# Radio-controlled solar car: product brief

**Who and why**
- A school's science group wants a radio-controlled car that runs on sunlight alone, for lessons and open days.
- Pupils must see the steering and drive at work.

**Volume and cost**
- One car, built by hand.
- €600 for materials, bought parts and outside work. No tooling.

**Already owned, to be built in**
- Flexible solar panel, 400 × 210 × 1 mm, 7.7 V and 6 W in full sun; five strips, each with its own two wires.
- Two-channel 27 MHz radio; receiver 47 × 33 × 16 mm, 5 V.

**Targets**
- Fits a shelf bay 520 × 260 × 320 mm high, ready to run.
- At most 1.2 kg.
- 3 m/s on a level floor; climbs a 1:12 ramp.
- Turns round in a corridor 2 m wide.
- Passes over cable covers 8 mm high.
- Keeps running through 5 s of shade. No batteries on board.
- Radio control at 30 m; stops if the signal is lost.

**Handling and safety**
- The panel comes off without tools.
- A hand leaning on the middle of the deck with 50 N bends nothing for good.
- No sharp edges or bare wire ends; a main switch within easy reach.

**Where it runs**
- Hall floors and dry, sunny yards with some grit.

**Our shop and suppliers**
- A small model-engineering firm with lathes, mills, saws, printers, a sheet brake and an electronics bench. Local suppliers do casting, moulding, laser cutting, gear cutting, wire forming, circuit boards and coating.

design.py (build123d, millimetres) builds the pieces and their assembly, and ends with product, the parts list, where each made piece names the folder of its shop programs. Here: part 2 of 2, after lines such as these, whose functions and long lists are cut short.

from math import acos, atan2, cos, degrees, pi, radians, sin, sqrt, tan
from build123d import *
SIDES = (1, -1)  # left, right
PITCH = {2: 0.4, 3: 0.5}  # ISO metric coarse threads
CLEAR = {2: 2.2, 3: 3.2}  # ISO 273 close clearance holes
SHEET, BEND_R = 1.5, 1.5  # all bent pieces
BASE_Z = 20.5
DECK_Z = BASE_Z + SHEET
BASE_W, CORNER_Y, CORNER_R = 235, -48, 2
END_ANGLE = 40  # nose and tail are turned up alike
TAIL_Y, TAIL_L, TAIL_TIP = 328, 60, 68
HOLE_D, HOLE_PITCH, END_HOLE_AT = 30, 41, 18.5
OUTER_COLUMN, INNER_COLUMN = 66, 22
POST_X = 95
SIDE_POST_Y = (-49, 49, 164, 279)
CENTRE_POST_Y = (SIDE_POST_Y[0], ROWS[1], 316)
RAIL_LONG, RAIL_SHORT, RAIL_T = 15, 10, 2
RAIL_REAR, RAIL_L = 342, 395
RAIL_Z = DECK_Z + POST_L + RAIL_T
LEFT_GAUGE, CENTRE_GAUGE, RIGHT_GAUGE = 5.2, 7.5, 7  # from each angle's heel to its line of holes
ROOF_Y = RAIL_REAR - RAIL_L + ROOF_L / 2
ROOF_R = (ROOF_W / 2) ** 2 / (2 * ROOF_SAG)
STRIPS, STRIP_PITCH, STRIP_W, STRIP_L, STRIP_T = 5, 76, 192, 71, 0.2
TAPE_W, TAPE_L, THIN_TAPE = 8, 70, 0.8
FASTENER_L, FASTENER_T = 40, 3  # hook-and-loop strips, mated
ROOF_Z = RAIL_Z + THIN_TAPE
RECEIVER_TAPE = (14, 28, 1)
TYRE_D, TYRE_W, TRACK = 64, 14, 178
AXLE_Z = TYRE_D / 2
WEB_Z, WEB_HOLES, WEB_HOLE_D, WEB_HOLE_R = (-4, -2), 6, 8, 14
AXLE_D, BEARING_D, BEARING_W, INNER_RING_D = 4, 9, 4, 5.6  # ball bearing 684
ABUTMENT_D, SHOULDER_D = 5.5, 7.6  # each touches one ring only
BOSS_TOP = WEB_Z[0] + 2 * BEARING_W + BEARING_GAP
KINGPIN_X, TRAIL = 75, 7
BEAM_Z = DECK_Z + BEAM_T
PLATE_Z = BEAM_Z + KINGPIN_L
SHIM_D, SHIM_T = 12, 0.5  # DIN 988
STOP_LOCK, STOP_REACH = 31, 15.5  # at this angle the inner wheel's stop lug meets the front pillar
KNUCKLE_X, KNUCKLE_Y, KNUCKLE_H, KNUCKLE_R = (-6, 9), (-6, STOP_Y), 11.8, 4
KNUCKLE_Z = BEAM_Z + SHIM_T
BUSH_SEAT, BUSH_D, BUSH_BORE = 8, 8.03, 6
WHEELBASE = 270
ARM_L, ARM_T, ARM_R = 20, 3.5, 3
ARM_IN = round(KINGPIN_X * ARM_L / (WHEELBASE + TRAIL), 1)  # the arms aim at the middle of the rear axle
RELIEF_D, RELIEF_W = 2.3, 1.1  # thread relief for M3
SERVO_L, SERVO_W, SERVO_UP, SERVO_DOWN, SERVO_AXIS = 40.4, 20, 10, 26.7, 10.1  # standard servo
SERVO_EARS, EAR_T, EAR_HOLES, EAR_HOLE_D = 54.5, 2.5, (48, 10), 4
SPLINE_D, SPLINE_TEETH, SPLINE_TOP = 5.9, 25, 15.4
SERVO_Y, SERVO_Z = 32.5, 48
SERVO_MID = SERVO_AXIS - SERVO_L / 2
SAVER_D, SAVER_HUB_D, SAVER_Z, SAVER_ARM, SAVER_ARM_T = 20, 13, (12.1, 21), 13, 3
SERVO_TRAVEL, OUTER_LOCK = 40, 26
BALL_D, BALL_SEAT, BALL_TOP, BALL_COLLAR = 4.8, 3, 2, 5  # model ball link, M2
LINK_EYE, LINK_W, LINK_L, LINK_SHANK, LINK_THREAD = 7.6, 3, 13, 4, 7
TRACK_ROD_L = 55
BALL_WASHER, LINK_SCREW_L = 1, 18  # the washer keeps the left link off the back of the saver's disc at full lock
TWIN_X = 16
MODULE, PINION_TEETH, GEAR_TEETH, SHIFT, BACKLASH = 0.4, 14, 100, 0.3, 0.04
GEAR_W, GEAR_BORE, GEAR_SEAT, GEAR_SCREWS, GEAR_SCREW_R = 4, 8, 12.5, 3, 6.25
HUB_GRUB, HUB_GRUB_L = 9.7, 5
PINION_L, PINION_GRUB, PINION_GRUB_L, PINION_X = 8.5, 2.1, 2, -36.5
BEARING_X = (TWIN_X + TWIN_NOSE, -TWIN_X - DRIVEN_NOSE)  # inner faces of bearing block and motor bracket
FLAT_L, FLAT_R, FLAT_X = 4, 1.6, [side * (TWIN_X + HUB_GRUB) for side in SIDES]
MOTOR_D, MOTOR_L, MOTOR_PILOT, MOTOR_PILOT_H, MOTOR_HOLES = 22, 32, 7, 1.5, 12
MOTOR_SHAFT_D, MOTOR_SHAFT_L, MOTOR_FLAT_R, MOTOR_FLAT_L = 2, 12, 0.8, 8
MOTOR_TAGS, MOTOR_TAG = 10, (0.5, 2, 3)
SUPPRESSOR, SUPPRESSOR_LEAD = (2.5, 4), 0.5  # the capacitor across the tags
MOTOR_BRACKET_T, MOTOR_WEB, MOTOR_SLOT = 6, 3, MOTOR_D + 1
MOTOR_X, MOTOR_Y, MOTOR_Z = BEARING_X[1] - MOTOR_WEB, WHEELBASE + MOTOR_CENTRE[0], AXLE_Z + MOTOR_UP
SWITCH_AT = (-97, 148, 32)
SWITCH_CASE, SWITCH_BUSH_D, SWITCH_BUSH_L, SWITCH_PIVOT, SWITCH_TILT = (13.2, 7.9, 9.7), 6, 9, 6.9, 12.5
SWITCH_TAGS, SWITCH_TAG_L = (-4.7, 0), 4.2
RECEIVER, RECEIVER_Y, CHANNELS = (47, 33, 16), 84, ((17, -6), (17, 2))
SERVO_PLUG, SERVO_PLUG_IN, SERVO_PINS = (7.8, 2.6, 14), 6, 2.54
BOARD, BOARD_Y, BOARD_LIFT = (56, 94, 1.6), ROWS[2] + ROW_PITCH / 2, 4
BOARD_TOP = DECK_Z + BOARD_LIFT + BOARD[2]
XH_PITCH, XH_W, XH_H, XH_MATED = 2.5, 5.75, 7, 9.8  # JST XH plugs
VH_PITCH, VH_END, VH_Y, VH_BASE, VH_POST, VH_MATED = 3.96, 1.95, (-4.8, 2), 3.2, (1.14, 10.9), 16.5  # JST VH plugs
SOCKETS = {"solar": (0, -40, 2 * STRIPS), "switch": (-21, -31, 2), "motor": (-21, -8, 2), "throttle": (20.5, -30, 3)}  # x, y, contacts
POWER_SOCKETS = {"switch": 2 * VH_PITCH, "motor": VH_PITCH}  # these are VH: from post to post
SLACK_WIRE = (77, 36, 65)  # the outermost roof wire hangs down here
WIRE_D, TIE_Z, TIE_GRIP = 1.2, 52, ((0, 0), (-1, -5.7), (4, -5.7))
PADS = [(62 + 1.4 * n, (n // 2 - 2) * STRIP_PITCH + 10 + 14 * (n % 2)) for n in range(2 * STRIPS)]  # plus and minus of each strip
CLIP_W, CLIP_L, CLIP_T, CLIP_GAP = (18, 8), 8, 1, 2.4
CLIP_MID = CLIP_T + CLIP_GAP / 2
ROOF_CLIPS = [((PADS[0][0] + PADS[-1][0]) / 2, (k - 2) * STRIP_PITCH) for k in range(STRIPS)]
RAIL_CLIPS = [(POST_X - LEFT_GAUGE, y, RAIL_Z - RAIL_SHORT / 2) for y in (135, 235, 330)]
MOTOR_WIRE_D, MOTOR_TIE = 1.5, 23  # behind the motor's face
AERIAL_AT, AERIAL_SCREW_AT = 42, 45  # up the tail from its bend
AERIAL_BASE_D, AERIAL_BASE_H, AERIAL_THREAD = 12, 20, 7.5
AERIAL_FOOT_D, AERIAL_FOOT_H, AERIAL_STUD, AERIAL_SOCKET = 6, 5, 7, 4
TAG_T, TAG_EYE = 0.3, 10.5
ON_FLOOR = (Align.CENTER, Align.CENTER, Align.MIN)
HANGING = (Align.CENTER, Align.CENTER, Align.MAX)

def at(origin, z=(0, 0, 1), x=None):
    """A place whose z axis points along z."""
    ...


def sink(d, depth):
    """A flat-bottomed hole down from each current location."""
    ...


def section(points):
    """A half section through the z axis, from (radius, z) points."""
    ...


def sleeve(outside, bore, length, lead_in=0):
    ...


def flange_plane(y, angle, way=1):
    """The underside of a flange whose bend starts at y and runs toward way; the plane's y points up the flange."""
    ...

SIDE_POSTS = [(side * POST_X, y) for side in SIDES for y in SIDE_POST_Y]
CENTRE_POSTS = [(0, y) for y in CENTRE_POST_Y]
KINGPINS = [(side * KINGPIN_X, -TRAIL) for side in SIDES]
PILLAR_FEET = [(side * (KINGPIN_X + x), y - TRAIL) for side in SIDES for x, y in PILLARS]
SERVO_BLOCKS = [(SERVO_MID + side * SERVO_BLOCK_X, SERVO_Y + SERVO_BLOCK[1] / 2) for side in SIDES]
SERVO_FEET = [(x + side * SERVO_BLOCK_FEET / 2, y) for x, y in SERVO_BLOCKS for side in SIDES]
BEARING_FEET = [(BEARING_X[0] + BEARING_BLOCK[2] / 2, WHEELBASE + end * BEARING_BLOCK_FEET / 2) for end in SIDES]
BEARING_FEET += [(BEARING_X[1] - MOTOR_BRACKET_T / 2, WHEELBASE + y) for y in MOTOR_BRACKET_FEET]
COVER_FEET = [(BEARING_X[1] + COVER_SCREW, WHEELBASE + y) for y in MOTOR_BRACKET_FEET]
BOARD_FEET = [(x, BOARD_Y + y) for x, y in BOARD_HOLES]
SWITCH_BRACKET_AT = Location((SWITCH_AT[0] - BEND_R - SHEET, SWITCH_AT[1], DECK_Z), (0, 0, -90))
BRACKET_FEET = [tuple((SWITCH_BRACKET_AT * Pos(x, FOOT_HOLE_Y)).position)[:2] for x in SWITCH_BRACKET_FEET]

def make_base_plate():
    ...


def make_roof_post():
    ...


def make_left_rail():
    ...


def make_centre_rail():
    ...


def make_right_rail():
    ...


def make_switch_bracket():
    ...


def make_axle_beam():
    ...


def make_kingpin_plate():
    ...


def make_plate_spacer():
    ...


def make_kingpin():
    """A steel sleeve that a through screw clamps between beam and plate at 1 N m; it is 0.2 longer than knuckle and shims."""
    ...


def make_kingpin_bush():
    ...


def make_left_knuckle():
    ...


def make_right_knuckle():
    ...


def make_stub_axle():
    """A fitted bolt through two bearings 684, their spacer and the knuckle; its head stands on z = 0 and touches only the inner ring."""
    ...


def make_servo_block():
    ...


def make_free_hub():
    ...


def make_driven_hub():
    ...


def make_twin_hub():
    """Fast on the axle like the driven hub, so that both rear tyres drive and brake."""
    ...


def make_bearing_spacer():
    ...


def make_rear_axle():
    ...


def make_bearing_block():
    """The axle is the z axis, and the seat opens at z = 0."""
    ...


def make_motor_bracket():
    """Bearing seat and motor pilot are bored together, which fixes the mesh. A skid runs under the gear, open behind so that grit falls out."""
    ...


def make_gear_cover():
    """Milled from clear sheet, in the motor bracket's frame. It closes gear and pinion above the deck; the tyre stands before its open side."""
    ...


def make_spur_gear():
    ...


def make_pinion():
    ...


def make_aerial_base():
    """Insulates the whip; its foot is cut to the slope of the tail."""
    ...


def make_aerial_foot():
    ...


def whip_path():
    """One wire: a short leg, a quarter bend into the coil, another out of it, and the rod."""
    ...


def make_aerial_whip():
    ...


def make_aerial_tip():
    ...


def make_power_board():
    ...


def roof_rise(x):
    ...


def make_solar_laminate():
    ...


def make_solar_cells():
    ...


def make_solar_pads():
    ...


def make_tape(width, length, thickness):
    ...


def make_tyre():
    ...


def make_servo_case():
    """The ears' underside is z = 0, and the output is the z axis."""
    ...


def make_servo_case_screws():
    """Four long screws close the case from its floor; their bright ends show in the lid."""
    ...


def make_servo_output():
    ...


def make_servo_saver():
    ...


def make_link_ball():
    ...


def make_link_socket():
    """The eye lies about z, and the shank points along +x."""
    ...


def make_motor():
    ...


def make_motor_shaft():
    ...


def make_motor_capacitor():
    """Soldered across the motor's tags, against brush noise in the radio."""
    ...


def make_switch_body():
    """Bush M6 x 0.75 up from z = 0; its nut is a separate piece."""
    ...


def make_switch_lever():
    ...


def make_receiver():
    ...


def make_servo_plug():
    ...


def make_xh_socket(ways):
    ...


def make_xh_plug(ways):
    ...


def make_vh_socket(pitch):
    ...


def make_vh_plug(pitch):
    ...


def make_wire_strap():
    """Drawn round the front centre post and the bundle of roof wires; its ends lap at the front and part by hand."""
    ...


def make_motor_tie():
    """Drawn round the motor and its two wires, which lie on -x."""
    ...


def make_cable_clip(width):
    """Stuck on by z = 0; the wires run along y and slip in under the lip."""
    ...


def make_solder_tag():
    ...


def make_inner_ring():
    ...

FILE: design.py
def make_outer_ring():
    with BuildPart() as ring:
        Cylinder(BEARING_D / 2, BEARING_W, align=ON_FLOOR)
        chamfer(ring.edges().filter_by(GeomType.CIRCLE), 0.15)
        Hole(INNER_RING_D / 2 + 0.05)
        with Locations(at((0, 0, BEARING_W)), at((0, 0, 0), (0, 0, -1))):
            sink(SHOULDER_D, 0.3)  # the shields lie below the faces
    return ring.part


def hexagon(across_flats):
    with BuildSketch() as outline:
        RegularPolygon(across_flats / 2, 6, major_radius=False)
    return outline.sketch


def make_button_screw(length, d=3):
    """ISO 7380, and its like in M2."""
    head, height, crown, dome, key, socket = {2: (3.5, 1.3, 1.7, 2, 1.3, 0.8), 3: (5.7, 1.65, 2.4, 3, 2, 1.1)}[d]
    top, rim = (crown / 2, height), (head / 2, 0.25)
    with BuildPart() as screw:
        with BuildSketch(Plane.XZ):
            with BuildLine():
                Polyline(top, (0, height), (0, -length), (d / 2, -length), (d / 2, 0), (head / 2, 0), rim)
                RadiusArc(rim, top, -dome)
            make_face()
        revolve()
        extrude(Plane.XY.offset(height) * hexagon(key), -socket, mode=Mode.SUBTRACT)
    return screw.part


def make_countersunk_screw(length):
    """ISO 10642, M3."""
    with BuildPart() as screw:
        revolve(section([(0, 0), (0, -length), (1.5, -length), (1.5, -1.86), (3.36, 0)]))
        extrude(hexagon(2), -1.2, mode=Mode.SUBTRACT)
    return screw.part


def make_pan_screw(d, length):
    """ISO 7045."""
    head, height = {2: (4, 1.6), 3: (5.6, 2.4)}[d]
    with BuildPart() as screw:
        Cylinder(head / 2, height, align=ON_FLOOR)
        fillet(screw.edges().group_by(Axis.Z)[-1], height / 2)
        Cylinder(d / 2, length, align=HANGING)
        with Locations((0, 0, height)), PolarLocations(0, 2, 0, 180):
            Box(d, d / 4, height * 0.6, align=HANGING, mode=Mode.SUBTRACT)
    return screw.part


def make_cap_screw(length):
    """ISO 4762, M2."""
    with BuildPart() as screw:
        Cylinder(1.9, 2, align=ON_FLOOR)
        Cylinder(1, length, align=HANGING)
        extrude(Plane.XY.offset(2) * hexagon(1.5), -1.1, mode=Mode.SUBTRACT)
    return screw.part


def make_grub_screw(d, length):
    """ISO 4026."""
    with BuildPart() as screw:
        Cylinder(d / 2, length, align=HANGING)
        chamfer(screw.edges().group_by(Axis.Z)[0], 0.12 * d)
        extrude(hexagon({2: 0.9, 3: 1.5}[d]), -d / 2, mode=Mode.SUBTRACT)
    return screw.part


def make_nut(d, across_flats, height, insert=0):
    with BuildPart() as nut:
        extrude(hexagon(across_flats), height)
        rim = across_flats / 2
        revolve(section([(0, 0), (rim, 0), (1.3 * rim, 0.24 * rim), (1.3 * rim, height - 0.24 * rim), (rim, height), (0, height)]), mode=Mode.INTERSECT)
        if insert:
            with Locations((0, 0, height)):
                Cone(rim - 0.15, rim - 0.55, insert, align=ON_FLOOR)
        Hole(d / 2)
    return nut.part


def make_track_rod():
    with BuildPart() as rod:
        Cylinder(1, TRACK_ROD_L, align=HANGING)
    return rod.part


# Places

UP, DOWN, LEFT, RIGHT, FRONT, REAR = (0, 0, 1), (0, 0, -1), (1, 0, 0), (-1, 0, 0), (0, -1, 0), (0, 1, 0)
FREE_WHEELS = [at((side * TRACK / 2, 0, AXLE_Z), (side, 0, 0), UP) for side in SIDES]
MESH = (Vector(0, MOTOR_Y, MOTOR_Z) - Vector(0, WHEELBASE, AXLE_Z)).normalized()  # from the gear to the pinion
GRUBS = MESH.rotate(Axis.X, -90)  # a quarter turn is a whole number of teeth
TWIN_WHEEL, DRIVEN_WHEEL = REAR_WHEELS = [at((side * TWIN_X, WHEELBASE, AXLE_Z), (side, 0, 0), GRUBS) for side in SIDES]
BLOCKS = [at((x, WHEELBASE, AXLE_Z), (-side, 0, 0), (0, -side, 0)) for x, side in zip(BEARING_X, SIDES)]  # bearing block, motor bracket
BEARINGS = [wheel * Pos(Z=z) for wheel in FREE_WHEELS for z in (WEB_Z[0], BOSS_TOP - BEARING_W)] + [block * Pos(Z=-BEARING_W) for block in BLOCKS]
KNUCKLE_FACES = [at((side * (KINGPIN_X + KNUCKLE_X[1]), 0, AXLE_Z), (side, 0, 0), UP) for side in SIDES]
MOTOR_AT = at((MOTOR_X, MOTOR_Y, MOTOR_Z), LEFT, REAR)
PINION_UP = MESH.rotate(Axis.X, -7 * 180 / PINION_TEETH)  # a gap faces the gear
PINION_AT = at((PINION_X, MOTOR_Y, MOTOR_Z), LEFT, PINION_UP)
SERVO_AT = at((0, SERVO_Y, SERVO_Z), FRONT, LEFT)
SAVER_FACES = (REAR, FRONT)  # one ball sits on each face of the saver's arm, so neither overhangs the other
SAVER_EYE = Vector(0, SERVO_Y - SAVER_Z[1] + SAVER_ARM_T / 2, SERVO_Z - SAVER_ARM)
SAVER_BALLS = [SAVER_EYE + Vector(face) * (SAVER_ARM_T / 2 + washer + BALL_SEAT) for face, washer in zip(SAVER_FACES, (BALL_WASHER, 0))]
ARM_BALLS = [Vector(side * (KINGPIN_X - ARM_IN), ARM_L - TRAIL, KNUCKLE_Z + ARM_T + BALL_SEAT) for side in SIDES]
RODS = [(arm - saver).normalized() for saver, arm in zip(SAVER_BALLS, ARM_BALLS)]
LINKS = [
    at(ball, Vector(axis) - way * way.dot(Vector(axis)), way)
    for saver, face, arm, rod in zip(SAVER_BALLS, SAVER_FACES, ARM_BALLS, RODS)
    for ball, axis, way in ((saver, face, rod), (arm, UP, -rod))
]
SWITCH = at(SWITCH_AT, RIGHT, REAR)
RECEIVER_AT = Pos(0, RECEIVER_Y, DECK_Z + RECEIVER_TAPE[2])
SERVO_PLUGS = [RECEIVER_AT * Pos(x, y, RECEIVER[2] - SERVO_PLUG_IN) for x, y in CHANNELS]
PLUGS = {name: Pos(x, BOARD_Y + y, BOARD_TOP) for name, (x, y, _) in SOCKETS.items()}
ROOF_AT = Pos(0, ROOF_Y, ROOF_Z)
TAIL_AT = Pos(Z=BASE_Z) * flange_plane(TAIL_Y, END_ANGLE).location
AERIAL = Pos((TAIL_AT * Pos(0, AERIAL_AT, SHEET)).position)
AERIAL_FOOT = AERIAL * Pos(Z=AERIAL_BASE_H + TAG_T)
WHIP_TOP = whip_path()[-1] @ 1
WHIP_AT = AERIAL_FOOT * Pos(Z=AERIAL_FOOT_H - AERIAL_SOCKET) * Rot(Z=-degrees(atan2(WHIP_TOP.Y, WHIP_TOP.X)))


def from_below(points):
    return [at((x, y, BASE_Z), DOWN) for x, y in points]


def on_level(points, z):
    return [Pos(x, y, z) for x, y in points]


def bays(posts):
    return [(a + b) / 2 for a, b in zip(posts, posts[1:])]


def grub(place, tip_r, length):
    """Where a grub screw sits along the x axis of place, with its tip on a flat."""
    return place * at((tip_r + length, 0, 0), LEFT)


# Wiring


def point(place, x=0, y=0, z=0):
    return (place * Pos(x, y, z)).position


def strands(route, offsets, across):
    """Wires that run side by side along a route: a list of points for each offset (across, square to that)."""
    route, across, wires = [Vector(p) for p in route], Vector(across), [[] for _ in offsets]
    for k, p in enumerate(route):
        way = ((route[min(k + 1, len(route) - 1)] - p).normalized() if k < len(route) - 1 else Vector()) + ((p - route[k - 1]).normalized() if k else Vector())
        way = way.normalized()
        across = (across - way * across.dot(way)).normalized()
        for wire, (u, v) in zip(wires, offsets):
            wire.append(p + across * u + way.cross(across) * v)
    return wires


def cable(colour, points, start, end, d=WIRE_D):
    """A wire on the frame that leaves its first point along start and reaches its last along end."""
    points = [Vector(p) for p in points]
    ways = [Vector(start), *[(b - a).normalized() + (c - b).normalized() for a, b, c in zip(points, points[1:], points[2:])], Vector(end)]
    return {"d": d, "finish": f"{colour} plastic", "through": [["frame", [round(v, 2) for v in p], [round(v, 2) for v in way.normalized()]] for p, way in zip(points, ways)]}


def pins(socket):
    ways, (pitch, top) = SOCKETS[socket][2], (POWER_SOCKETS[socket], VH_MATED) if socket in POWER_SOCKETS else (XH_PITCH, XH_MATED)
    return [point(PLUGS[socket], (k - (ways - 1) / 2) * pitch, 0, top) for k in range(ways)]


def channel_pins(channel):
    """Ground, 5 V and pulse."""
    return [point(SERVO_PLUGS[channel], k * SERVO_PINS, 0, SERVO_PLUG[2]) for k in (-1, 0, 1)]


def roof_wires():
    """Ten wires are clipped under the roof, loop down ahead of the left tyre, are strapped to the centre post and run back over the servo.

    Pad n goes to pin n, so plus and minus alternate along the plug.
    """
    route = [(74, -29, 73.5), (81, -38, 71), (86.5, -42, 64), (88, -43, 54), (84.5, -44, 41), (76, -45, 31.5), (65, -46, 26.5), (54, -47, 25.5)]
    route += [(42, -50, 28), (30, -53, 32.5), (16, -55, 39), (6, -55, 45.5), (1.5, -54.8, TIE_Z), (-3, -55, 58), (-9.5, -53, 62), (-13, -46, 62.5), (-9, -39, 62)]
    route += [(2, -36, 62), (12, -32, 62.5), (16, -23, 63), (12, -10, 65), (8, 10, 67), (8, 50, 68), (8, 95, 66), (8, 116, 63), (5, 130, 58)]
    core = [(side * 0.65, 0) for side in SIDES]
    ring = [(1.9 * cos(radians(45 * k + 22.5)), 1.9 * sin(radians(45 * k + 22.5))) for k in range(8)]
    bundle = sorted(strands(route, core + ring, LEFT), key=lambda strand: strand[-1].X)
    wires = []
    for (x, y), strand, pin in zip(PADS, bundle, pins("solar")):
        pad = point(ROOF_AT, x, y, roof_rise(x) - 0.3 - WIRE_D / 2)
        lane = [point(ROOF_AT, x, clip + end * CLIP_L / 2, roof_rise(x) - CLIP_MID) for _, clip in ROOF_CLIPS[::-1] if clip < y for end in SIDES]
        if (x, y) == PADS[-1]:
            lane.insert(-2, SLACK_WIRE)
        wires.append(cable("red", [pad, *lane, *strand, pin + Vector(0, -1, 8), pin], FRONT, DOWN))
    return wires


def servo_lead():
    route = [(20, 57, 50), (28, 57, 53), (45, 58, 54), (59, 62, 52), (65, 66, 46), (56, 70, 39.5), (40, 73, 43), (29, 76, 52), (23, 77, 56.5)]
    starts = [point(SERVO_AT, SERVO_AXIS + 1.5, k * 1.3, 2 - SERVO_DOWN) for k in (1, 0, -1)]
    wires = strands(route, [(k * 1.3, 0) for k in (1, 0, -1)], UP)
    ends = channel_pins(0)[::-1]
    return [cable(colour, [start, *wire, end], LEFT, DOWN) for colour, start, wire, end in zip(("yellow", "red", "black"), starts, wires, ends)]


def throttle_lead():
    route = [(19, 89, 57), (28, 97, 63), (35, 108, 57), (33.5, 118, 50), (28, 132, 48), (22, 143, 47)]
    wires = strands(route, [(k * 1.3, 0) for k in (-1, 0, 1)], LEFT)
    return [cable(colour, [start, *wire, end], UP, DOWN) for colour, start, wire, end in zip(("brown", "red", "orange"), channel_pins(1), wires, pins("throttle"))]


def motor_wires():
    """They are tied to the motor's can, so that no pull reaches its tags."""
    route = [(-25, 166, 51), (-39, 153, 55), (-50, 148, 58), (-63, 151, 52), (-72, 156, 36), (-70, 166, 26), (-64, 190, 25), (-57, 211, 30), (-53.5, 227, 35)]
    wires = strands(route, [(side * 1.2, 0) for side in (-1, 1)], LEFT)
    can, loops = -(MOTOR_D + MOTOR_WIRE_D) / 2, ([(-8, 2, -MOTOR_L - 7), (1, 2, -MOTOR_L - 8)], [(-10, -0.8, -MOTOR_L - 2)])
    cables = []
    for start, wire, side, loop in zip(pins("motor"), wires, SIDES, loops):
        tied = [point(MOTOR_AT, can - lift, 0.8 * side, z - MOTOR_TIE) for z, lift in ((4, 0), (0, 0), (-4, 0), (-8, 0.5))]
        tag = point(MOTOR_AT, side * MOTOR_TAGS / 2, 0, -MOTOR_L - MOTOR_TAG[2])
        cables.append(cable("yellow", [start, *wire, *tied, *[point(MOTOR_AT, *p) for p in loop], tag], UP, LEFT if side > 0 else REAR, MOTOR_WIRE_D))
    return cables


def switch_wires():
    route = [(-25, 142, 50), (-34, 132, 42), (-42, 120, 29), (-53, 113, 24.5), (-66, 120, 24.5), (-73, 134, 26)]
    wires = strands(route, [(side * 0.9, 0) for side in (-1, 1)], LEFT)
    tags = [point(SWITCH, x, 0, -SWITCH_CASE[2] - SWITCH_TAG_L) for x in SWITCH_TAGS[::-1]]
    return [cable("red", [start, *wire, tag + Vector(5.5, -2.5, -1.5), tag], UP, RIGHT, 1.5) for start, wire, tag in zip(pins("switch"), wires, tags)]


def aerial_lead():
    """Along the left rail, which stays on the car, and on the far side from bridge, motor and motor wires."""
    start, tag = point(RECEIVER_AT, 10, 13, RECEIVER[2]), point(AERIAL, 0, -TAG_EYE, AERIAL_BASE_H + TAG_T + 0.5)
    clipped = [(x - CLIP_MID, y - end * CLIP_L / 2, z) for x, y, z in RAIL_CLIPS for end in SIDES]
    rise = [(14, 101, 55), (22, 107, 67), (42, 112, 70), (78, 118, 70.5)]
    return [cable("black", [start, *rise, *clipped, (78, 345, 71), (30, 349, 71), tag], UP, RIGHT, 1)]


def named(piece, *numbers):
    return [f"{piece}-{n}" for n in numbers]


def every(piece, count):
    return named(piece, *range(1, count + 1))


def put(copies, way=None, travel=30, **words):
    step = {"put": [copies] if isinstance(copies, str) else copies, **words}
    return step | {"from": list(way), "travel": travel} if way else step


def bearing(n):
    return [f"Bearing inner ring-{n}", f"Bearing outer ring-{n}"]


def free_wheel_steps(n, outward):
    inward = -Vector(outward)
    steps = [put(f"Free hub-{n}"), put(f"Tyre-{n}", outward), put(bearing(2 * n - 1), inward), put(f"Bearing spacer-{n}", outward), put(bearing(2 * n), outward)]
    return {"group": f"wheel {n}", "steps": steps}


def knuckle_steps(n, side):
    return [{"group": f"knuckle {n}", "steps": [put(f"{side} knuckle-1"), put(f"Kingpin bush-{n}", UP)]}, put(f"@knuckle {n}", UP, 35)]


def front_wheel_steps(n, outward):
    """The wheel comes up through its window and is held by one bolt, so it can be changed with all else in place."""
    outward = Vector(outward)
    wheel = put(f"@wheel {n}", path=[list(outward * 4.5), [0, 0, -60]])
    return [free_wheel_steps(n, outward), wheel, put(f"Stub axle-{n}", outward, 40), put(f"Stub nut-{n}", path=[list(outward * -25), [0, 0, 40]])]


def rod_steps(n):
    steps = [put(f"Track rod-{n}")]
    for k, way in ((2 * n - 1, -RODS[n - 1]), (2 * n, RODS[n - 1])):
        steps += [put(f"Rod nut-{k}", way, 10), put([f"Link socket-{k}", f"Link ball-{k}"], way, 10)]
    return {"group": f"rod {n}", "steps": steps}


def rail_steps(which, posts, screws, tapes):
    steps = [put(f"{which} rail-1"), put(named("Roof post", *posts), DOWN), put(screws, UP), put(tapes, UP)]
    return [{"group": f"{which} rail", "steps": steps}, put(f"@{which} rail", UP)]


def knuckle_body(n, side):
    alike = [f"{piece}-{n}" for piece in ("Kingpin bush", "Stub axle", "Stub nut", "Bearing spacer", "Ball screw")]
    return [f"{side} knuckle-1", *alike, f"Link ball-{2 * n}", *named("Bearing inner ring", 2 * n - 1, 2 * n)]


def wheel_body(n):
    return [f"Free hub-{n}", f"Tyre-{n}", *named("Bearing outer ring", 2 * n - 1, 2 * n)]


def made(name, material, finish, **words):
    return {name: {"folder": name.lower().replace(" ", "_"), "material": material, "finish": finish, **words}}


def bought(name, material, finish, grams, **words):
    return {"bought": name, "material": material, "finish": finish, "grams": grams, **words}


def thread(d, start, end, male=False, pitch=None):
    return {"male": male, "d": d, "pitch": pitch or PITCH[d], "from": list(start), "to": list(end)}


if __name__ == "__main__":
    post, kingpin, kingpin_plate, spacer, bush = make_roof_post(), make_kingpin(), make_kingpin_plate(), make_plate_spacer(), make_kingpin_bush()
    stub, free_hub, tyre, bearing_spacer = make_stub_axle(), make_free_hub(), make_tyre(), make_bearing_spacer()
    servo_block, inner_ring, outer_ring = make_servo_block(), make_inner_ring(), make_outer_ring()
    link_ball, link_socket, track_rod, servo_plug = make_link_ball(), make_link_socket(), make_track_rod(), make_servo_plug()
    shim, board_spacer = sleeve(SHIM_D, BUSH_BORE + 0.06, SHIM_T), sleeve(6, CLEAR[3], BOARD_LIFT)
    fastener, thin_tape = make_tape(TAPE_W, FASTENER_L, FASTENER_T), make_tape(TAPE_W, TAPE_L, THIN_TAPE)
    m3x8, m3x12, m3x22, m3x25, sunk_m3x8 = *map(make_button_screw, (8, 12, 22, 25)), make_countersunk_screw(8)
    pan_m3x10, pan_m2x6, m2x8, m2x10, hub_grub = make_pan_screw(3, 10), make_pan_screw(2, 6), make_cap_screw(8), make_cap_screw(10), make_grub_screw(3, HUB_GRUB_L)
    lock_nut, m2_nut = make_nut(3, 5.5, 2.4, 1.6), make_nut(2, 4, 1.6)
    wide_clip, narrow_clip = map(make_cable_clip, CLIP_W)
    assembly = Compound(children=[
        Pos(Z=BASE_Z) * make_base_plate(),  # Base plate-1
        *[place * post for place in on_level(SIDE_POSTS + CENTRE_POSTS, DECK_Z)],  # Roof post
        *[place * m3x8 for place in from_below(SIDE_POSTS + CENTRE_POSTS)],  # Post screw
        Location((POST_X - LEFT_GAUGE, RAIL_REAR, RAIL_Z), (180, 0, 0)) * make_left_rail(),  # Left rail-1
        Location((-CENTRE_GAUGE, RAIL_REAR, RAIL_Z), (180, 0, 0)) * make_centre_rail(),  # Centre rail-1
        Location((-POST_X - RIGHT_GAUGE, RAIL_REAR, RAIL_Z), (180, 0, 0)) * make_right_rail(),  # Right rail-1
        *[place * m3x8 for place in on_level(SIDE_POSTS, RAIL_Z)],  # Rail screw
        *[place * sunk_m3x8 for place in on_level(CENTRE_POSTS, RAIL_Z - 0.04)],  # Centre rail screw
        *[Pos(x, y, RAIL_Z) * fastener for x in (POST_X, -POST_X - RIGHT_GAUGE + RAIL_SHORT / 2) for y in bays(SIDE_POST_Y)],  # Roof fastener
        *[Pos(0, y, RAIL_Z) * thin_tape for y in bays(CENTRE_POST_Y)],  # Thin tape
        ROOF_AT * make_solar_laminate(),  # Solar laminate-1
        ROOF_AT * make_solar_cells(),  # Solar cells-1
        ROOF_AT * make_solar_pads(),  # Solar pads-1
        Pos(0, -TRAIL, DECK_Z) * make_axle_beam(),  # Axle beam-1
        *[place * kingpin for place in on_level(KINGPINS, BEAM_Z)],  # Kingpin
        *[place * shim for z in (BEAM_Z, KNUCKLE_Z + KNUCKLE_H) for place in on_level(KINGPINS, z)],  # Shim
        *[place * spacer for place in on_level(PILLAR_FEET, BEAM_Z)],  # Plate spacer
        Pos(*KINGPINS[0], PLATE_Z) * kingpin_plate,  # Kingpin plate-1
        Location((*KINGPINS[1], PLATE_Z + SHEET), (0, 180, 0)) * kingpin_plate,  # Kingpin plate-2
        *[place * m3x25 for place in from_below(PILLAR_FEET)],  # Beam screw
        *[place * lock_nut for place in on_level(KINGPINS + PILLAR_FEET, PLATE_Z + SHEET)],  # Plate nut
        *[at((x, y, DECK_Z), DOWN) * m3x22 for x, y in KINGPINS],  # Kingpin screw
        Pos(*KINGPINS[0], KNUCKLE_Z) * make_left_knuckle(),  # Left knuckle-1
        Pos(*KINGPINS[1], KNUCKLE_Z) * make_right_knuckle(),  # Right knuckle-1
        *[place * bush for place in on_level(KINGPINS, KNUCKLE_Z)],  # Kingpin bush
        *[place * Pos(Z=BOSS_TOP) * stub for place in FREE_WHEELS],  # Stub axle
        *[place * at((0, 0, KNUCKLE_X[0] - KNUCKLE_X[1]), DOWN) * lock_nut for place in KNUCKLE_FACES],  # Stub nut
        *[place * free_hub for place in FREE_WHEELS],  # Free hub
        *[place * tyre for place in FREE_WHEELS + REAR_WHEELS],  # Tyre
        *[place * inner_ring for place in BEARINGS],  # Bearing inner ring
        *[place * outer_ring for place in BEARINGS],  # Bearing outer ring
        *[place * Pos(Z=WEB_Z[0] + BEARING_W) * bearing_spacer for place in FREE_WHEELS],  # Bearing spacer
        *[Location((x, y, DECK_Z), (0, 0, turn)) * servo_block for (x, y), turn in zip(SERVO_BLOCKS, (0, 180))],  # Servo block
        *[place * m3x8 for place in from_below(SERVO_FEET + BEARING_FEET)],  # Block screw
        SERVO_AT * make_servo_case(),  # Servo case-1
        SERVO_AT * make_servo_case_screws(),  # Servo case screws-1
        SERVO_AT * make_servo_output(),  # Servo output-1
        *[SERVO_AT * Pos(SERVO_MID, 0, EAR_T) * place * pan_m3x10 for place in GridLocations(*EAR_HOLES, 2, 2)],  # Servo screw
        SERVO_AT * make_servo_saver(),  # Servo saver-1
        SERVO_AT * Pos(Z=SAVER_Z[1]) * pan_m3x10,  # Saver screw-1
        *[at(ball, axis) * link_ball for saver, face, arm in zip(SAVER_BALLS, SAVER_FACES, ARM_BALLS) for ball, axis in ((saver, face), (arm, UP))],  # Link ball
        *[place * link_socket for place in LINKS],  # Link socket
        *[at((saver + arm + rod * TRACK_ROD_L) / 2, rod) * track_rod for saver, arm, rod in zip(SAVER_BALLS, ARM_BALLS, RODS)],  # Track rod
        *[place * at((LINK_L, 0, 0), LEFT) * m2_nut for place in LINKS],  # Rod nut
        *[Pos(ball) * Pos(Z=BALL_TOP) * m2x8 for ball in ARM_BALLS],  # Ball screw
        at(SAVER_EYE, REAR) * Pos(Z=SAVER_ARM_T / 2) * sleeve(BALL_COLLAR, CLEAR[2], BALL_WASHER),  # Ball washer-1
        at(SAVER_BALLS[0], REAR) * Pos(Z=BALL_TOP) * make_button_screw(LINK_SCREW_L, 2),  # Link screw-1
        at(SAVER_BALLS[1], FRONT) * Pos(Z=BALL_TOP) * make_nut(2, 4, 1.6, 0.6),  # Link nut-1
        at((0, WHEELBASE, AXLE_Z), LEFT, GRUBS) * make_rear_axle(),  # Rear axle-1
        DRIVEN_WHEEL * make_driven_hub(),  # Driven hub-1
        DRIVEN_WHEEL * Pos(Z=GEAR_SEAT) * make_spur_gear(),  # Spur gear-1
        *[DRIVEN_WHEEL * Pos(Z=GEAR_SEAT + GEAR_W) * place * m2x10 for place in PolarLocations(GEAR_SCREW_R, GEAR_SCREWS, 180)],  # Gear screw
        TWIN_WHEEL * make_twin_hub(),  # Twin hub-1
        *[grub(place * Pos(Z=HUB_GRUB), FLAT_R, HUB_GRUB_L) * hub_grub for place in REAR_WHEELS],  # Hub grub screw
        BLOCKS[0] * make_bearing_block(),  # Bearing block-1
        BLOCKS[1] * make_motor_bracket(),  # Motor bracket-1
        BLOCKS[1] * make_gear_cover(),  # Gear cover-1
        *[place * m3x12 for place in from_below(COVER_FEET)],  # Cover screw
        MOTOR_AT * make_motor(),  # Motor-1
        at(MOTOR_AT.position, LEFT, PINION_UP) * make_motor_shaft(),  # Motor shaft-1
        *[MOTOR_AT * Pos(0, side * MOTOR_HOLES / 2, MOTOR_WEB) * pan_m2x6 for side in SIDES],  # Motor screw
        MOTOR_AT * at((0, (MOTOR_TAG[1] + SUPPRESSOR_LEAD) / 2, -MOTOR_L - MOTOR_TAG[2] / 2), LEFT) * make_motor_capacitor(),  # Motor capacitor-1
        PINION_AT * make_pinion(),  # Pinion-1
        grub(PINION_AT * Pos(Z=PINION_GRUB), MOTOR_FLAT_R, PINION_GRUB_L) * make_grub_screw(2, PINION_GRUB_L),  # Pinion grub screw-1
        SWITCH_BRACKET_AT * make_switch_bracket(),  # Switch bracket-1
        SWITCH * make_switch_body(),  # Switch body-1
        SWITCH * make_switch_lever(),  # Switch lever-1
        SWITCH * Pos(Z=SHEET) * make_nut(SWITCH_BUSH_D, 8, 2),  # Switch nut-1
        *[place * m3x8 for place in from_below(BRACKET_FEET)],  # Bracket screw
        *[place * lock_nut for place in on_level(BRACKET_FEET, DECK_Z + SHEET)],  # Bracket nut
        Pos(0, RECEIVER_Y, DECK_Z) * make_tape(*RECEIVER_TAPE),  # Receiver tape-1
        RECEIVER_AT * make_receiver(),  # Receiver-1
        *[place * servo_plug for place in SERVO_PLUGS],  # Servo plug
        Pos(0, BOARD_Y, DECK_Z + BOARD_LIFT) * make_power_board(),  # Power board-1
        *[place * board_spacer for place in on_level(BOARD_FEET, DECK_Z)],  # Board spacer
        *[place * m3x12 for place in from_below(BOARD_FEET)],  # Board screw
        *[place * lock_nut for place in on_level(BOARD_FEET, BOARD_TOP)],  # Board nut
        PLUGS["solar"] * make_xh_socket(2 * STRIPS),  # Solar socket-1
        PLUGS["solar"] * make_xh_plug(2 * STRIPS),  # Solar plug-1
        PLUGS["throttle"] * make_xh_socket(3),  # Throttle socket-1
        PLUGS["throttle"] * make_xh_plug(3),  # Throttle plug-1
        PLUGS["switch"] * make_vh_socket(POWER_SOCKETS["switch"]),  # Switch socket-1
        PLUGS["switch"] * make_vh_plug(POWER_SOCKETS["switch"]),  # Switch plug-1
        PLUGS["motor"] * make_vh_socket(POWER_SOCKETS["motor"]),  # Power socket-1
        PLUGS["motor"] * make_vh_plug(POWER_SOCKETS["motor"]),  # Power plug-1
        Pos(*CENTRE_POSTS[0], TIE_Z) * make_wire_strap(),  # Wire strap-1
        MOTOR_AT * Pos(Z=-MOTOR_TIE) * make_motor_tie(),  # Motor tie-1
        *[ROOF_AT * Location((x, y, roof_rise(x)), (0, 180 - degrees(x / ROOF_R), 0)) * wide_clip for x, y in ROOF_CLIPS],  # Roof clip
        *[at(place, RIGHT, DOWN) * narrow_clip for place in RAIL_CLIPS],  # Rail clip
        AERIAL * make_aerial_base(),  # Aerial base-1
        TAIL_AT * at((0, AERIAL_SCREW_AT, 0), DOWN) * m3x8,  # Aerial screw-1
        AERIAL * Location((0, 0, AERIAL_BASE_H), (0, 0, -90)) * make_solder_tag(),  # Solder tag-1
        AERIAL_FOOT * make_aerial_foot(),  # Aerial foot-1
        WHIP_AT * make_aerial_whip(),  # Aerial whip-1
        WHIP_AT * Pos(WHIP_TOP) * Pos(Z=-AERIAL_SOCKET) * make_aerial_tip(),  # Aerial tip-1
    ])

    BENT, CUT, EXTRUDED, STAINLESS, BRASS, ACETAL = "aluminium 5052-H32", "aluminium 6061-T6", "aluminium 6063-T6", "stainless steel 303", "brass C360", "acetal (POM)"
    SERVO = "hobby servo standard 45 g, plastic gears, 5 V, 0.54 N m, 50 rpm, travel 180 deg"
    MOTOR = "coreless DC motor 22 x 32, 6 V 9 W, 7100 rpm, 10 mN m"
    PANEL = "flexible thin-film solar panel 7.7 V 6 W, 400 x 210, five strips"
    TOGGLE = "miniature toggle switch, bush M6 x 0.75, on-off, 5 A 28 V DC"
    LINK = "ball link M2, ball 4.8"
    BOARD_LEADS = ("Solar", "Throttle", "Switch", "Power")
    TAIL_DOWN = Vector(0, sin(radians(END_ANGLE)), -cos(radians(END_ANGLE)))

    product = {
        "name": "Radio-controlled solar car",
        "yearly": 1,  # a one-off, built by hand

        "pieces": {
            **made("Base plate", BENT, "aluminium"),
            **made("Roof post", CUT, "aluminium"),
            **made("Left rail", EXTRUDED, "aluminium"),
            **made("Centre rail", EXTRUDED, "aluminium"),
            **made("Right rail", EXTRUDED, "aluminium"),
            **made("Axle beam", BENT, "aluminium"),
            **made("Kingpin plate", BENT, "aluminium"),
            **made("Plate spacer", CUT, "aluminium"),
            **made("Kingpin", STAINLESS, "stainless steel"),
            **made("Kingpin bush", "phosphor bronze", "bronze"),
            **made("Left knuckle", CUT, "aluminium"),
            **made("Right knuckle", CUT, "aluminium"),
            **made("Stub axle", STAINLESS, "stainless steel"),
            **made("Free hub", CUT, "aluminium"),
            **made("Driven hub", CUT, "aluminium"),
            **made("Twin hub", CUT, "aluminium"),
            **made("Bearing spacer", BRASS, "brass"),
            **made("Servo block", CUT, "aluminium"),
            **made("Rear axle", STAINLESS, "stainless steel"),
            **made("Bearing block", CUT, "aluminium"),
            **made("Spur gear", ACETAL, "black plastic"),
            **made("Pinion", BRASS, "brass"),
            **made("Motor bracket", CUT, "aluminium"),
            **made("Gear cover", "polycarbonate", "clear plastic"),
            **made("Switch bracket", BENT, "aluminium"),
            **made("Power board", "FR4", "green plastic"),
            **made("Aerial base", ACETAL, "white plastic", threads=[thread(3, (0, 0, AERIAL_BASE_H), (0, 0, AERIAL_BASE_H - AERIAL_THREAD))]),
            **made("Aerial foot", BRASS, "brass", threads=[thread(3, (0, 0, -RELIEF_W), (0, 0, -AERIAL_STUD), True)]),
            **made("Aerial whip", "spring steel", "steel"),
            **made("Aerial tip", BRASS, "brass"),
            "Solar laminate": bought(PANEL, "PET", "#f0e0c2 plastic", 88),
            "Solar cells": bought(PANEL, "silicon", "#cdbda3 plastic", 14),
            "Solar pads": bought(PANEL, "tinned copper", "tinned", 0.5),
            "Roof fastener": bought("self-adhesive hook-and-loop strips 8 x 40, a mated pair 3 thick, nylon", "fabric", "dark grey fabric", 0.3),
            "Thin tape": bought("single-sided foam tape 8 x 0.8", "foam", "dark grey foam", 0.1),
            "Receiver tape": bought("double-sided foam tape 14 x 1", "foam", "dark grey foam", 0.1),
            "Tyre": bought("model tyre 64 x 14, bore 42, sponge rubber", "rubber", "#4d484a rubber", 9),
            "Servo case": bought(SERVO, "PA6-GF30", "black plastic", 42.3),
            "Servo case screws": bought(SERVO, "steel", "zinc steel", 2.4),
            "Servo output": bought(SERVO, "PA6", "white plastic", 0.3, threads=[thread(3, (0, 0, SPLINE_TOP), (0, 0, SPLINE_TOP - 6))]),
            "Servo saver": bought("servo saver, 25 teeth, gives at 0.45 N m", "PA6", "white plastic", 3),
            "Link ball": bought(LINK, "brass", "nickel plated", 0.3),
            "Link socket": bought(LINK, "PA6", "black plastic", 0.2, threads=[thread(2, (LINK_L, 0, 0), (LINK_L - LINK_THREAD, 0, 0))]),
            "Ball washer": bought("ball stud washer M2, 2.2 x 5 x 1, aluminium", "aluminium", "aluminium", 0.04),
            # Its low head clears the servo's case
            "Link screw": bought(f"button head socket screw M2 x {LINK_SCREW_L}, A2", "stainless steel", "stainless steel", 0.5, threads=[thread(2, (0, 0, 0), (0, 0, -LINK_SCREW_L), True)]),
            "Motor": bought(MOTOR, "steel", "nickel plated", 61.5, threads=[thread(2, (0, side * MOTOR_HOLES / 2, 0), (0, side * MOTOR_HOLES / 2, -3.7)) for side in SIDES]),
            "Motor shaft": bought(MOTOR, "steel", "steel", 0.5),
            "Motor capacitor": bought("ceramic capacitor 10 nF 50 V, axial leads", "ceramic", "#d9a441 plastic", 0.1),
            "Switch body": bought(TOGGLE, "brass", "nickel plated", 3, threads=[thread(SWITCH_BUSH_D, (0, 0, 0.5), (0, 0, SWITCH_BUSH_L), True, 0.75)]),
            "Switch lever": bought(TOGGLE, "brass", "chrome", 0.9),
            "Switch nut": bought("panel nut M6 x 0.75, 8 across flats", "brass", "nickel plated", 0.4, threads=[thread(SWITCH_BUSH_D, (0, 0, 0), (0, 0, 2), pitch=0.75)]),
            "Receiver": bought("radio receiver 27 MHz, 2 channels, 5 V 0.1 W", "ABS", "black plastic", 21),
            "Servo plug": bought("servo plug, 3 pins at 2.54", "PA6", "black plastic", 0.4),
            "Solar socket": bought("JST XH socket B10B-XH-A, 3 A", "PA6", "white plastic", 1.2),
            "Solar plug": bought("JST XH plug XHP-10, 3 A", "PA6", "white plastic", 1),
            "Throttle socket": bought("JST XH socket B3B-XH-A, 3 A", "PA6", "white plastic", 0.4),
            "Throttle plug": bought("JST XH plug XHP-3, 3 A", "PA6", "white plastic", 0.3),
            "Switch socket": bought("JST VH socket B2P3-VH, two posts at 7.92, 10 A", "PA6", "white plastic", 0.8),
            "Switch plug": bought("JST VH plug VHR-3N, middle way empty, 10 A", "PA6", "white plastic", 1),
            "Power socket": bought("JST VH socket B2P-VH, 10 A", "PA6", "white plastic", 0.6),
            "Power plug": bought("JST VH plug VHR-2N, 10 A", "PA6", "white plastic", 0.8),
            "Wire strap": bought("back-to-back hook-and-loop tape 10 wide, slit to 5 x 60, nylon", "fabric", "dark grey fabric", 0.3, flexible=True),
            "Motor tie": bought("cable tie 2.5 x 160, nylon, 80 N", "pa66", "natural white nylon", 0.4, flexible=True),
            "Roof clip": bought("self-adhesive flat cable clip 18 x 8, nylon", "pa66", "natural white nylon", 0.35),
            "Rail clip": bought("self-adhesive cable clip 8 x 8, nylon", "pa66", "natural white nylon", 0.2),
            "Solder tag": bought("solder tag M3, straight", "brass, tinned", "tinned", 0.1),
            "Shim": bought("shim ring 6 x 12 x 0.5, steel, DIN 988", "steel strip, cold rolled", "steel", 0.33),
            "Board spacer": bought("round spacer M3 x 4, bore 3.2, outside 6, nylon", "pa6", "natural white nylon", 0.1),
            "Bearing inner ring": {"bought": "BEARING 684"},
            "Bearing outer ring": {"bought": "BEARING 684"},
            "Track rod": {"bought": f"ROD M2x{TRACK_ROD_L}"},
            **{name: {"bought": "ISO7380 M3x8", "finish": "stainless steel"} for name in ("Post screw", "Rail screw", "Block screw", "Bracket screw", "Aerial screw")},
            "Board screw": {"bought": "ISO7380 M3x12", "finish": "stainless steel"},
            "Cover screw": {"bought": "ISO7380 M3x12", "finish": "stainless steel"},
            "Kingpin screw": {"bought": "ISO7380 M3x22", "finish": "stainless steel"},
            "Beam screw": {"bought": "ISO7380 M3x25", "finish": "stainless steel"},
            "Centre rail screw": {"bought": "ISO10642 M3x8", "finish": "stainless steel"},
            **{name: {"bought": "ISO7045 M3x10"} for name in ("Servo screw", "Saver screw")},
            "Motor screw": {"bought": "ISO7045 M2x6"},
            "Ball screw": {"bought": "ISO4762 M2x8", "finish": "stainless steel"},
            "Gear screw": {"bought": "ISO4762 M2x10", "finish": "stainless steel"},
            "Hub grub screw": {"bought": f"ISO4026 M3x{HUB_GRUB_L}"},
            "Pinion grub screw": {"bought": f"ISO4026 M2x{PINION_GRUB_L}"},
            **{name: {"bought": "ISO10511 M3"} for name in ("Plate nut", "Stub nut", "Bracket nut", "Board nut")},
            "Link nut": {"bought": "ISO10511 M2"},
            "Rod nut": {"bought": "ISO4032 M2"},
        },
        "bodies": {
            "frame": ["Base plate-1"],
            "saver": ["Servo output-1", "Servo saver-1", "Saver screw-1", "Link screw-1", "Ball washer-1", "Link nut-1", *named("Link ball", 1, 3)],
            "left rod": ["Track rod-1", *named("Link socket", 1, 2), *named("Rod nut", 1, 2)],
            "right rod": ["Track rod-2", *named("Link socket", 3, 4), *named("Rod nut", 3, 4)],
            "left knuckle": knuckle_body(1, "Left"),
            "right knuckle": knuckle_body(2, "Right"),
            "left wheel": wheel_body(1),
            "right wheel": wheel_body(2),
            "rear axle": ["Rear axle-1", "Driven hub-1", "Twin hub-1", *named("Tyre", 3, 4), "Spur gear-1", *every("Gear screw", GEAR_SCREWS), *every("Hub grub screw", 2),
                          *named("Bearing inner ring", 5, 6)],
            "rotor": ["Motor shaft-1", "Pinion-1", "Pinion grub screw-1"],
            "switch lever": ["Switch lever-1"],
        },
        "joins": [
            ["Kingpin bush-1", "Left knuckle-1", "press"],
            ["Kingpin bush-2", "Right knuckle-1", "press"],
            *[[f"Bearing outer ring-{n}", f"Free hub-{(n + 1) // 2}", "press"] for n in range(1, 5)],
            ["Bearing outer ring-5", "Bearing block-1", "press"],
            ["Bearing outer ring-6", "Motor bracket-1", "press"],
            *[[tyre, rim, "glue"] for tyre, rim in zip(every("Tyre", 4), [*every("Free hub", 2), "Twin hub-1", "Driven hub-1"])],
            # The hooks are stuck to the rail and the loops to the laminate; each pair parts by hand
            *[[f"Roof fastener-{n}", other, "glue"] for n in range(1, 7) for other in ("Left rail-1" if n <= 3 else "Right rail-1", "Solar laminate-1")],
            *[[tape, "Centre rail-1", "glue"] for tape in every("Thin tape", 2)],
            *[["Receiver tape-1", other, "glue"] for other in ("Base plate-1", "Receiver-1")],
            *[[plug, "Receiver-1", "press"] for plug in every("Servo plug", 2)],
            *[[f"{name} socket-1", "Power board-1", "solder"] for name in BOARD_LEADS],
            *[[f"{name} plug-1", f"{name} socket-1", "press"] for name in BOARD_LEADS],
            *[[layer, "Solar laminate-1", "glue"] for layer in ("Solar cells-1", "Solar pads-1")],  # laminated by the panel's maker
            *[[clip, "Solar laminate-1", "glue"] for clip in every("Roof clip", STRIPS)],
            *[[clip, "Left rail-1", "glue"] for clip in every("Rail clip", len(RAIL_CLIPS))],
            ["Motor capacitor-1", "Motor-1", "solder"],
            ["Aerial whip-1", "Aerial foot-1", "solder"],
            ["Aerial tip-1", "Aerial whip-1", "solder"],
            ["Wire strap-1", "Roof post-9", "tie"],
            ["Motor tie-1", "Motor-1", "tie"],
        ],
        "joints": [
            # The steering's ends are set at the transmitter. A few degrees further the inner knuckle meets its stop, and the saver gives.
            {"name": "steering", "type": "hinge", "on": "frame", "moves": "saver", "at": point(SERVO_AT, z=SERVO_UP), "axis": REAR, "range": [-SERVO_TRAVEL, SERVO_TRAVEL]},
            {"name": "left link", "type": "ball", "on": "saver", "moves": "left rod", "at": SAVER_BALLS[0], "axis": REAR},
            {"name": "right link", "type": "ball", "on": "saver", "moves": "right rod", "at": SAVER_BALLS[1], "axis": REAR},
            {"name": "left kingpin", "type": "hinge", "on": "frame", "moves": "left knuckle", "at": [*KINGPINS[0], AXLE_Z], "axis": UP, "range": [-OUTER_LOCK, STOP_LOCK]},
            {"name": "right kingpin", "type": "hinge", "on": "frame", "moves": "right knuckle", "at": [*KINGPINS[1], AXLE_Z], "axis": UP, "range": [-STOP_LOCK, OUTER_LOCK]},
            {"name": "left wheel", "type": "hinge", "on": "left knuckle", "moves": "left wheel", "at": FREE_WHEELS[0].position, "axis": LEFT},
            {"name": "right wheel", "type": "hinge", "on": "right knuckle", "moves": "right wheel", "at": FREE_WHEELS[1].position, "axis": LEFT},
            {"name": "rear axle", "type": "hinge", "on": "frame", "moves": "rear axle", "at": DRIVEN_WHEEL.position, "axis": LEFT},
            {"name": "motor", "type": "hinge", "on": "frame", "moves": "rotor", "at": MOTOR_AT.position, "axis": LEFT},
            {"name": "main switch", "type": "hinge", "on": "frame", "moves": "switch lever", "at": point(SWITCH, z=SWITCH_PIVOT), "axis": DOWN, "range": [0, 2 * SWITCH_TILT],
             "holds_by": ["Switch body-1", "Switch lever-1"]},
        ],
        "stops": [
            {"joint": "left kingpin", "at": STOP_LOCK, "between": ["Left knuckle-1", "Plate spacer-1"]},
            {"joint": "right kingpin", "at": -STOP_LOCK, "between": ["Right knuckle-1", "Plate spacer-3"]},
        ],
        "loops": [
            {"between": ["left rod", "left knuckle"], "type": "ball", "at": ARM_BALLS[0], "axis": UP},
            {"between": ["right rod", "right knuckle"], "type": "ball", "at": ARM_BALLS[1], "axis": UP},
        ],
        "couples": [{"follows": "motor", "drive": "rear axle", "ratio": -GEAR_TEETH / PINION_TEETH, "between": ["Pinion-1", "Spur gear-1"]}],
        "drives": [
            # The servo's own figures; the saver gives at 0.45 N m, before it stalls
            {"joint": "steering", "by": ["Servo case-1", "Servo output-1"], "rated": 0.18, "peak": 0.54, "speed": 300},
            # 10 mN m rated and 16 mN m at the bridge's 2 A limit, through 100 : 14 at 90 %; above 6 W the buffer makes up the rest
            {"joint": "rear axle", "by": ["Motor-1", "Motor shaft-1"], "rated": 0.064, "peak": 0.1, "speed": 5900},
        ],
        "rolls": {"along": FRONT, "wheels": [["left wheel", "Tyre-1"], ["right wheel", "Tyre-2"], ["rear axle", "Tyre-3"], ["rear axle", "Tyre-4"]], "driven_by": "rear axle"},
        # Rails: SOLAR, five roof strips, 7.7 V 0.8 A together and up to 11 V open, ten red wires to J1, a blocking diode each.
        #        BUFFER, four 10 F 3 V capacitors in series, behind a charge switch that opens at 8.1 V: 2.03 V a cell, 2.65 V on one of 9 F among three of 13 F.
        #        VM, 5.8 to 8.1 V, 3 A peak, from the buffer through a 4 A fuse and the 5 A main switch (red pair, three-way 10 A plug J2), which is the stop.
        #        The motor hangs on VM by a DRV8874 bridge (from 4.5 V, 6 A peak, set to 2 A), two chokes and the yellow pair from the two-way 10 A plug J3.
        #        It brakes into the buffer, on a ramp of the controller that keeps the current at 1.4 A.
        #        +5V, 2 A step-down converter on VM, 1 A peak: controller, and the receiver by the brown, red and orange lead from J4, which also brings the throttle pulse.
        #        The servo, with its own driver and potentiometer, takes 5 V and its pulse from the receiver by the black, red and yellow lead.
        #        The aerial reaches the receiver by the black wire along the left rail.
        "cables": [*roof_wires(), *servo_lead(), *throttle_lead(), *motor_wires(), *switch_wires(), *aerial_lead()],
        "order": [
            put("Base plate-1"),
            put("Axle beam-1", UP),
            # The deck lies on these screws' heads, and their shanks pilot kingpins, spacers and plates.
            put([*every("Beam screw", 4), *every("Kingpin screw", 2)], DOWN),
            put([*every("Kingpin", 2), *every("Plate spacer", 4)], UP),
            put(named("Shim", 1, 2), UP),
            *knuckle_steps(1, "Left"),
            *knuckle_steps(2, "Right"),
            put(named("Shim", 3, 4), UP, 40),
            rod_steps(1),
            rod_steps(2),
            {"group": "linkage", "steps": [put("Link screw-1"), *[put(copy, FRONT) for copy in ("@rod 1", "Ball washer-1", "Servo saver-1", "@rod 2")], put("Link nut-1", FRONT, 10)]},
            {"group": "servo", "steps": [
                put(["Servo case-1", "Servo case screws-1", "Servo output-1"]),
                put("Servo block-1", LEFT),
                put("Servo block-2", RIGHT),
                put(every("Servo screw", 4), FRONT),
                put("@linkage", FRONT),
                put("Saver screw-1", FRONT),
            ]},
            put("@servo", UP),
            put(named("Block screw", 1, 2, 3, 4), DOWN, 15),
            put(every("Ball screw", 2), UP),
            put(every("Kingpin plate", 2), UP, 40),
            put(every("Plate nut", 6), UP),
            *front_wheel_steps(1, LEFT),
            *front_wheel_steps(2, RIGHT),
            {"group": "driven wheel", "steps": [put("Driven hub-1"), put("Tyre-4", RIGHT), put("Spur gear-1", RIGHT), put(every("Gear screw", GEAR_SCREWS), RIGHT)]},
            {"group": "twin wheel", "steps": [put("Twin hub-1"), put("Tyre-3", LEFT)]},
            {"group": "block", "steps": [put("Bearing block-1"), put(bearing(5), RIGHT)]},
            {"group": "motor", "steps": [
                put("Motor bracket-1"),
                put(bearing(6), LEFT),
                put(["Motor-1", "Motor shaft-1"], RIGHT),
                put(every("Motor screw", 2), LEFT),
                put("Motor capacitor-1", UP, 20),
                put("Pinion-1", LEFT),
                put("Pinion grub screw-1", PINION_UP, 20),
            ]},
            {"group": "rear axle", "steps": [
                put("Rear axle-1"),
                put("@driven wheel", RIGHT, 40),
                put("@twin wheel", LEFT, 40),
                put(every("Hub grub screw", 2), GRUBS, 35),
                put("@block", LEFT),
                put("@motor", RIGHT),
            ]},
            put("@rear axle", UP, 50),
            put(named("Block screw", 5, 6, 7, 8), DOWN, 15),
            put("Gear cover-1", UP, 40),
            put(every("Cover screw", 2), DOWN, 15),
            {"group": "switch", "steps": [put("Switch bracket-1"), put(["Switch body-1", "Switch lever-1"], path=[[9.5, 0, 0], [11, 2.4, 0]]), put("Switch nut-1", path=[[-9, 0, 0], [-12, -2.5, 0]])]},
            put("@switch", UP),
            put(every("Bracket screw", 2), DOWN, 15),
            put(every("Bracket nut", 2), UP),
            {"group": "board", "steps": [put("Power board-1"), put([f"{name} socket-1" for name in BOARD_LEADS], UP)]},
            put(every("Board spacer", 4), UP),
            put("@board", UP),
            put(every("Board screw", 4), DOWN, 15),
            put(every("Board nut", 4), UP),
            put("Receiver tape-1", UP),
            put("Receiver-1", UP),
            put([*every("Servo plug", 2), *[f"{name} plug-1" for name in BOARD_LEADS]], UP),
            put("Motor tie-1", in_place="tied"),
            put("Aerial base-1", UP),
            put("Aerial screw-1", TAIL_DOWN, 12),
            put("Solder tag-1", UP),
            {"group": "aerial", "steps": [put("Aerial foot-1"), put("Aerial whip-1", UP), put("Aerial tip-1", UP)]},
            put("@aerial", UP),
            # The panel peels off its fasteners and comes away with its wires once strap and plug are open; rails, posts and aerial lead stay.
            {"group": "panel", "steps": [put(["Solar laminate-1", "Solar cells-1", "Solar pads-1"]), put(every("Roof clip", STRIPS), DOWN, 10)]},
            *rail_steps("Left", (1, 2, 3, 4), named("Rail screw", 1, 2, 3, 4), named("Roof fastener", 1, 2, 3)),
            *rail_steps("Right", (5, 6, 7, 8), named("Rail screw", 5, 6, 7, 8), named("Roof fastener", 4, 5, 6)),
            *rail_steps("Centre", (9, 10, 11), every("Centre rail screw", 3), every("Thin tape", 2)),
            put(every("Post screw", 11), DOWN, 15),
            put(every("Rail clip", len(RAIL_CLIPS)), RIGHT, 10),
            put("@panel", UP),
            put("Wire strap-1", in_place="tied"),
        ],
        "show": [
            {"move": {"main switch": 2 * SWITCH_TILT}, "seconds": 0.4},
            {"move": {"rear axle": 360}, "seconds": 1.3},
            {"move": {"rear axle": 540, "steering": SERVO_TRAVEL}, "seconds": 1.1},
            {"move": {"rear axle": 810, "steering": -SERVO_TRAVEL}, "seconds": 1.6},
            {"move": {"rear axle": 990, "steering": 0}, "seconds": 1.1},
            {"move": {"main switch": 0}, "seconds": 0.4},
        ],
        "spec": {
            "size": [None, BASE_W, None],
            "grams": 950,
            "volts": 7.7,
            "watts": 6,
            "work": [{"drive": "steering", "by": "motor", "out": "left kingpin", "travel": 50, "newtons": 250, "rated": 540}],
            "loads": [{"on": "Base plate-1", "newtons": 50, "way": DOWN, "at": [OUTER_COLUMN - HOLE_D, BOARD_Y, DECK_Z]}],  # a hand that leans on the deck
        },
    }
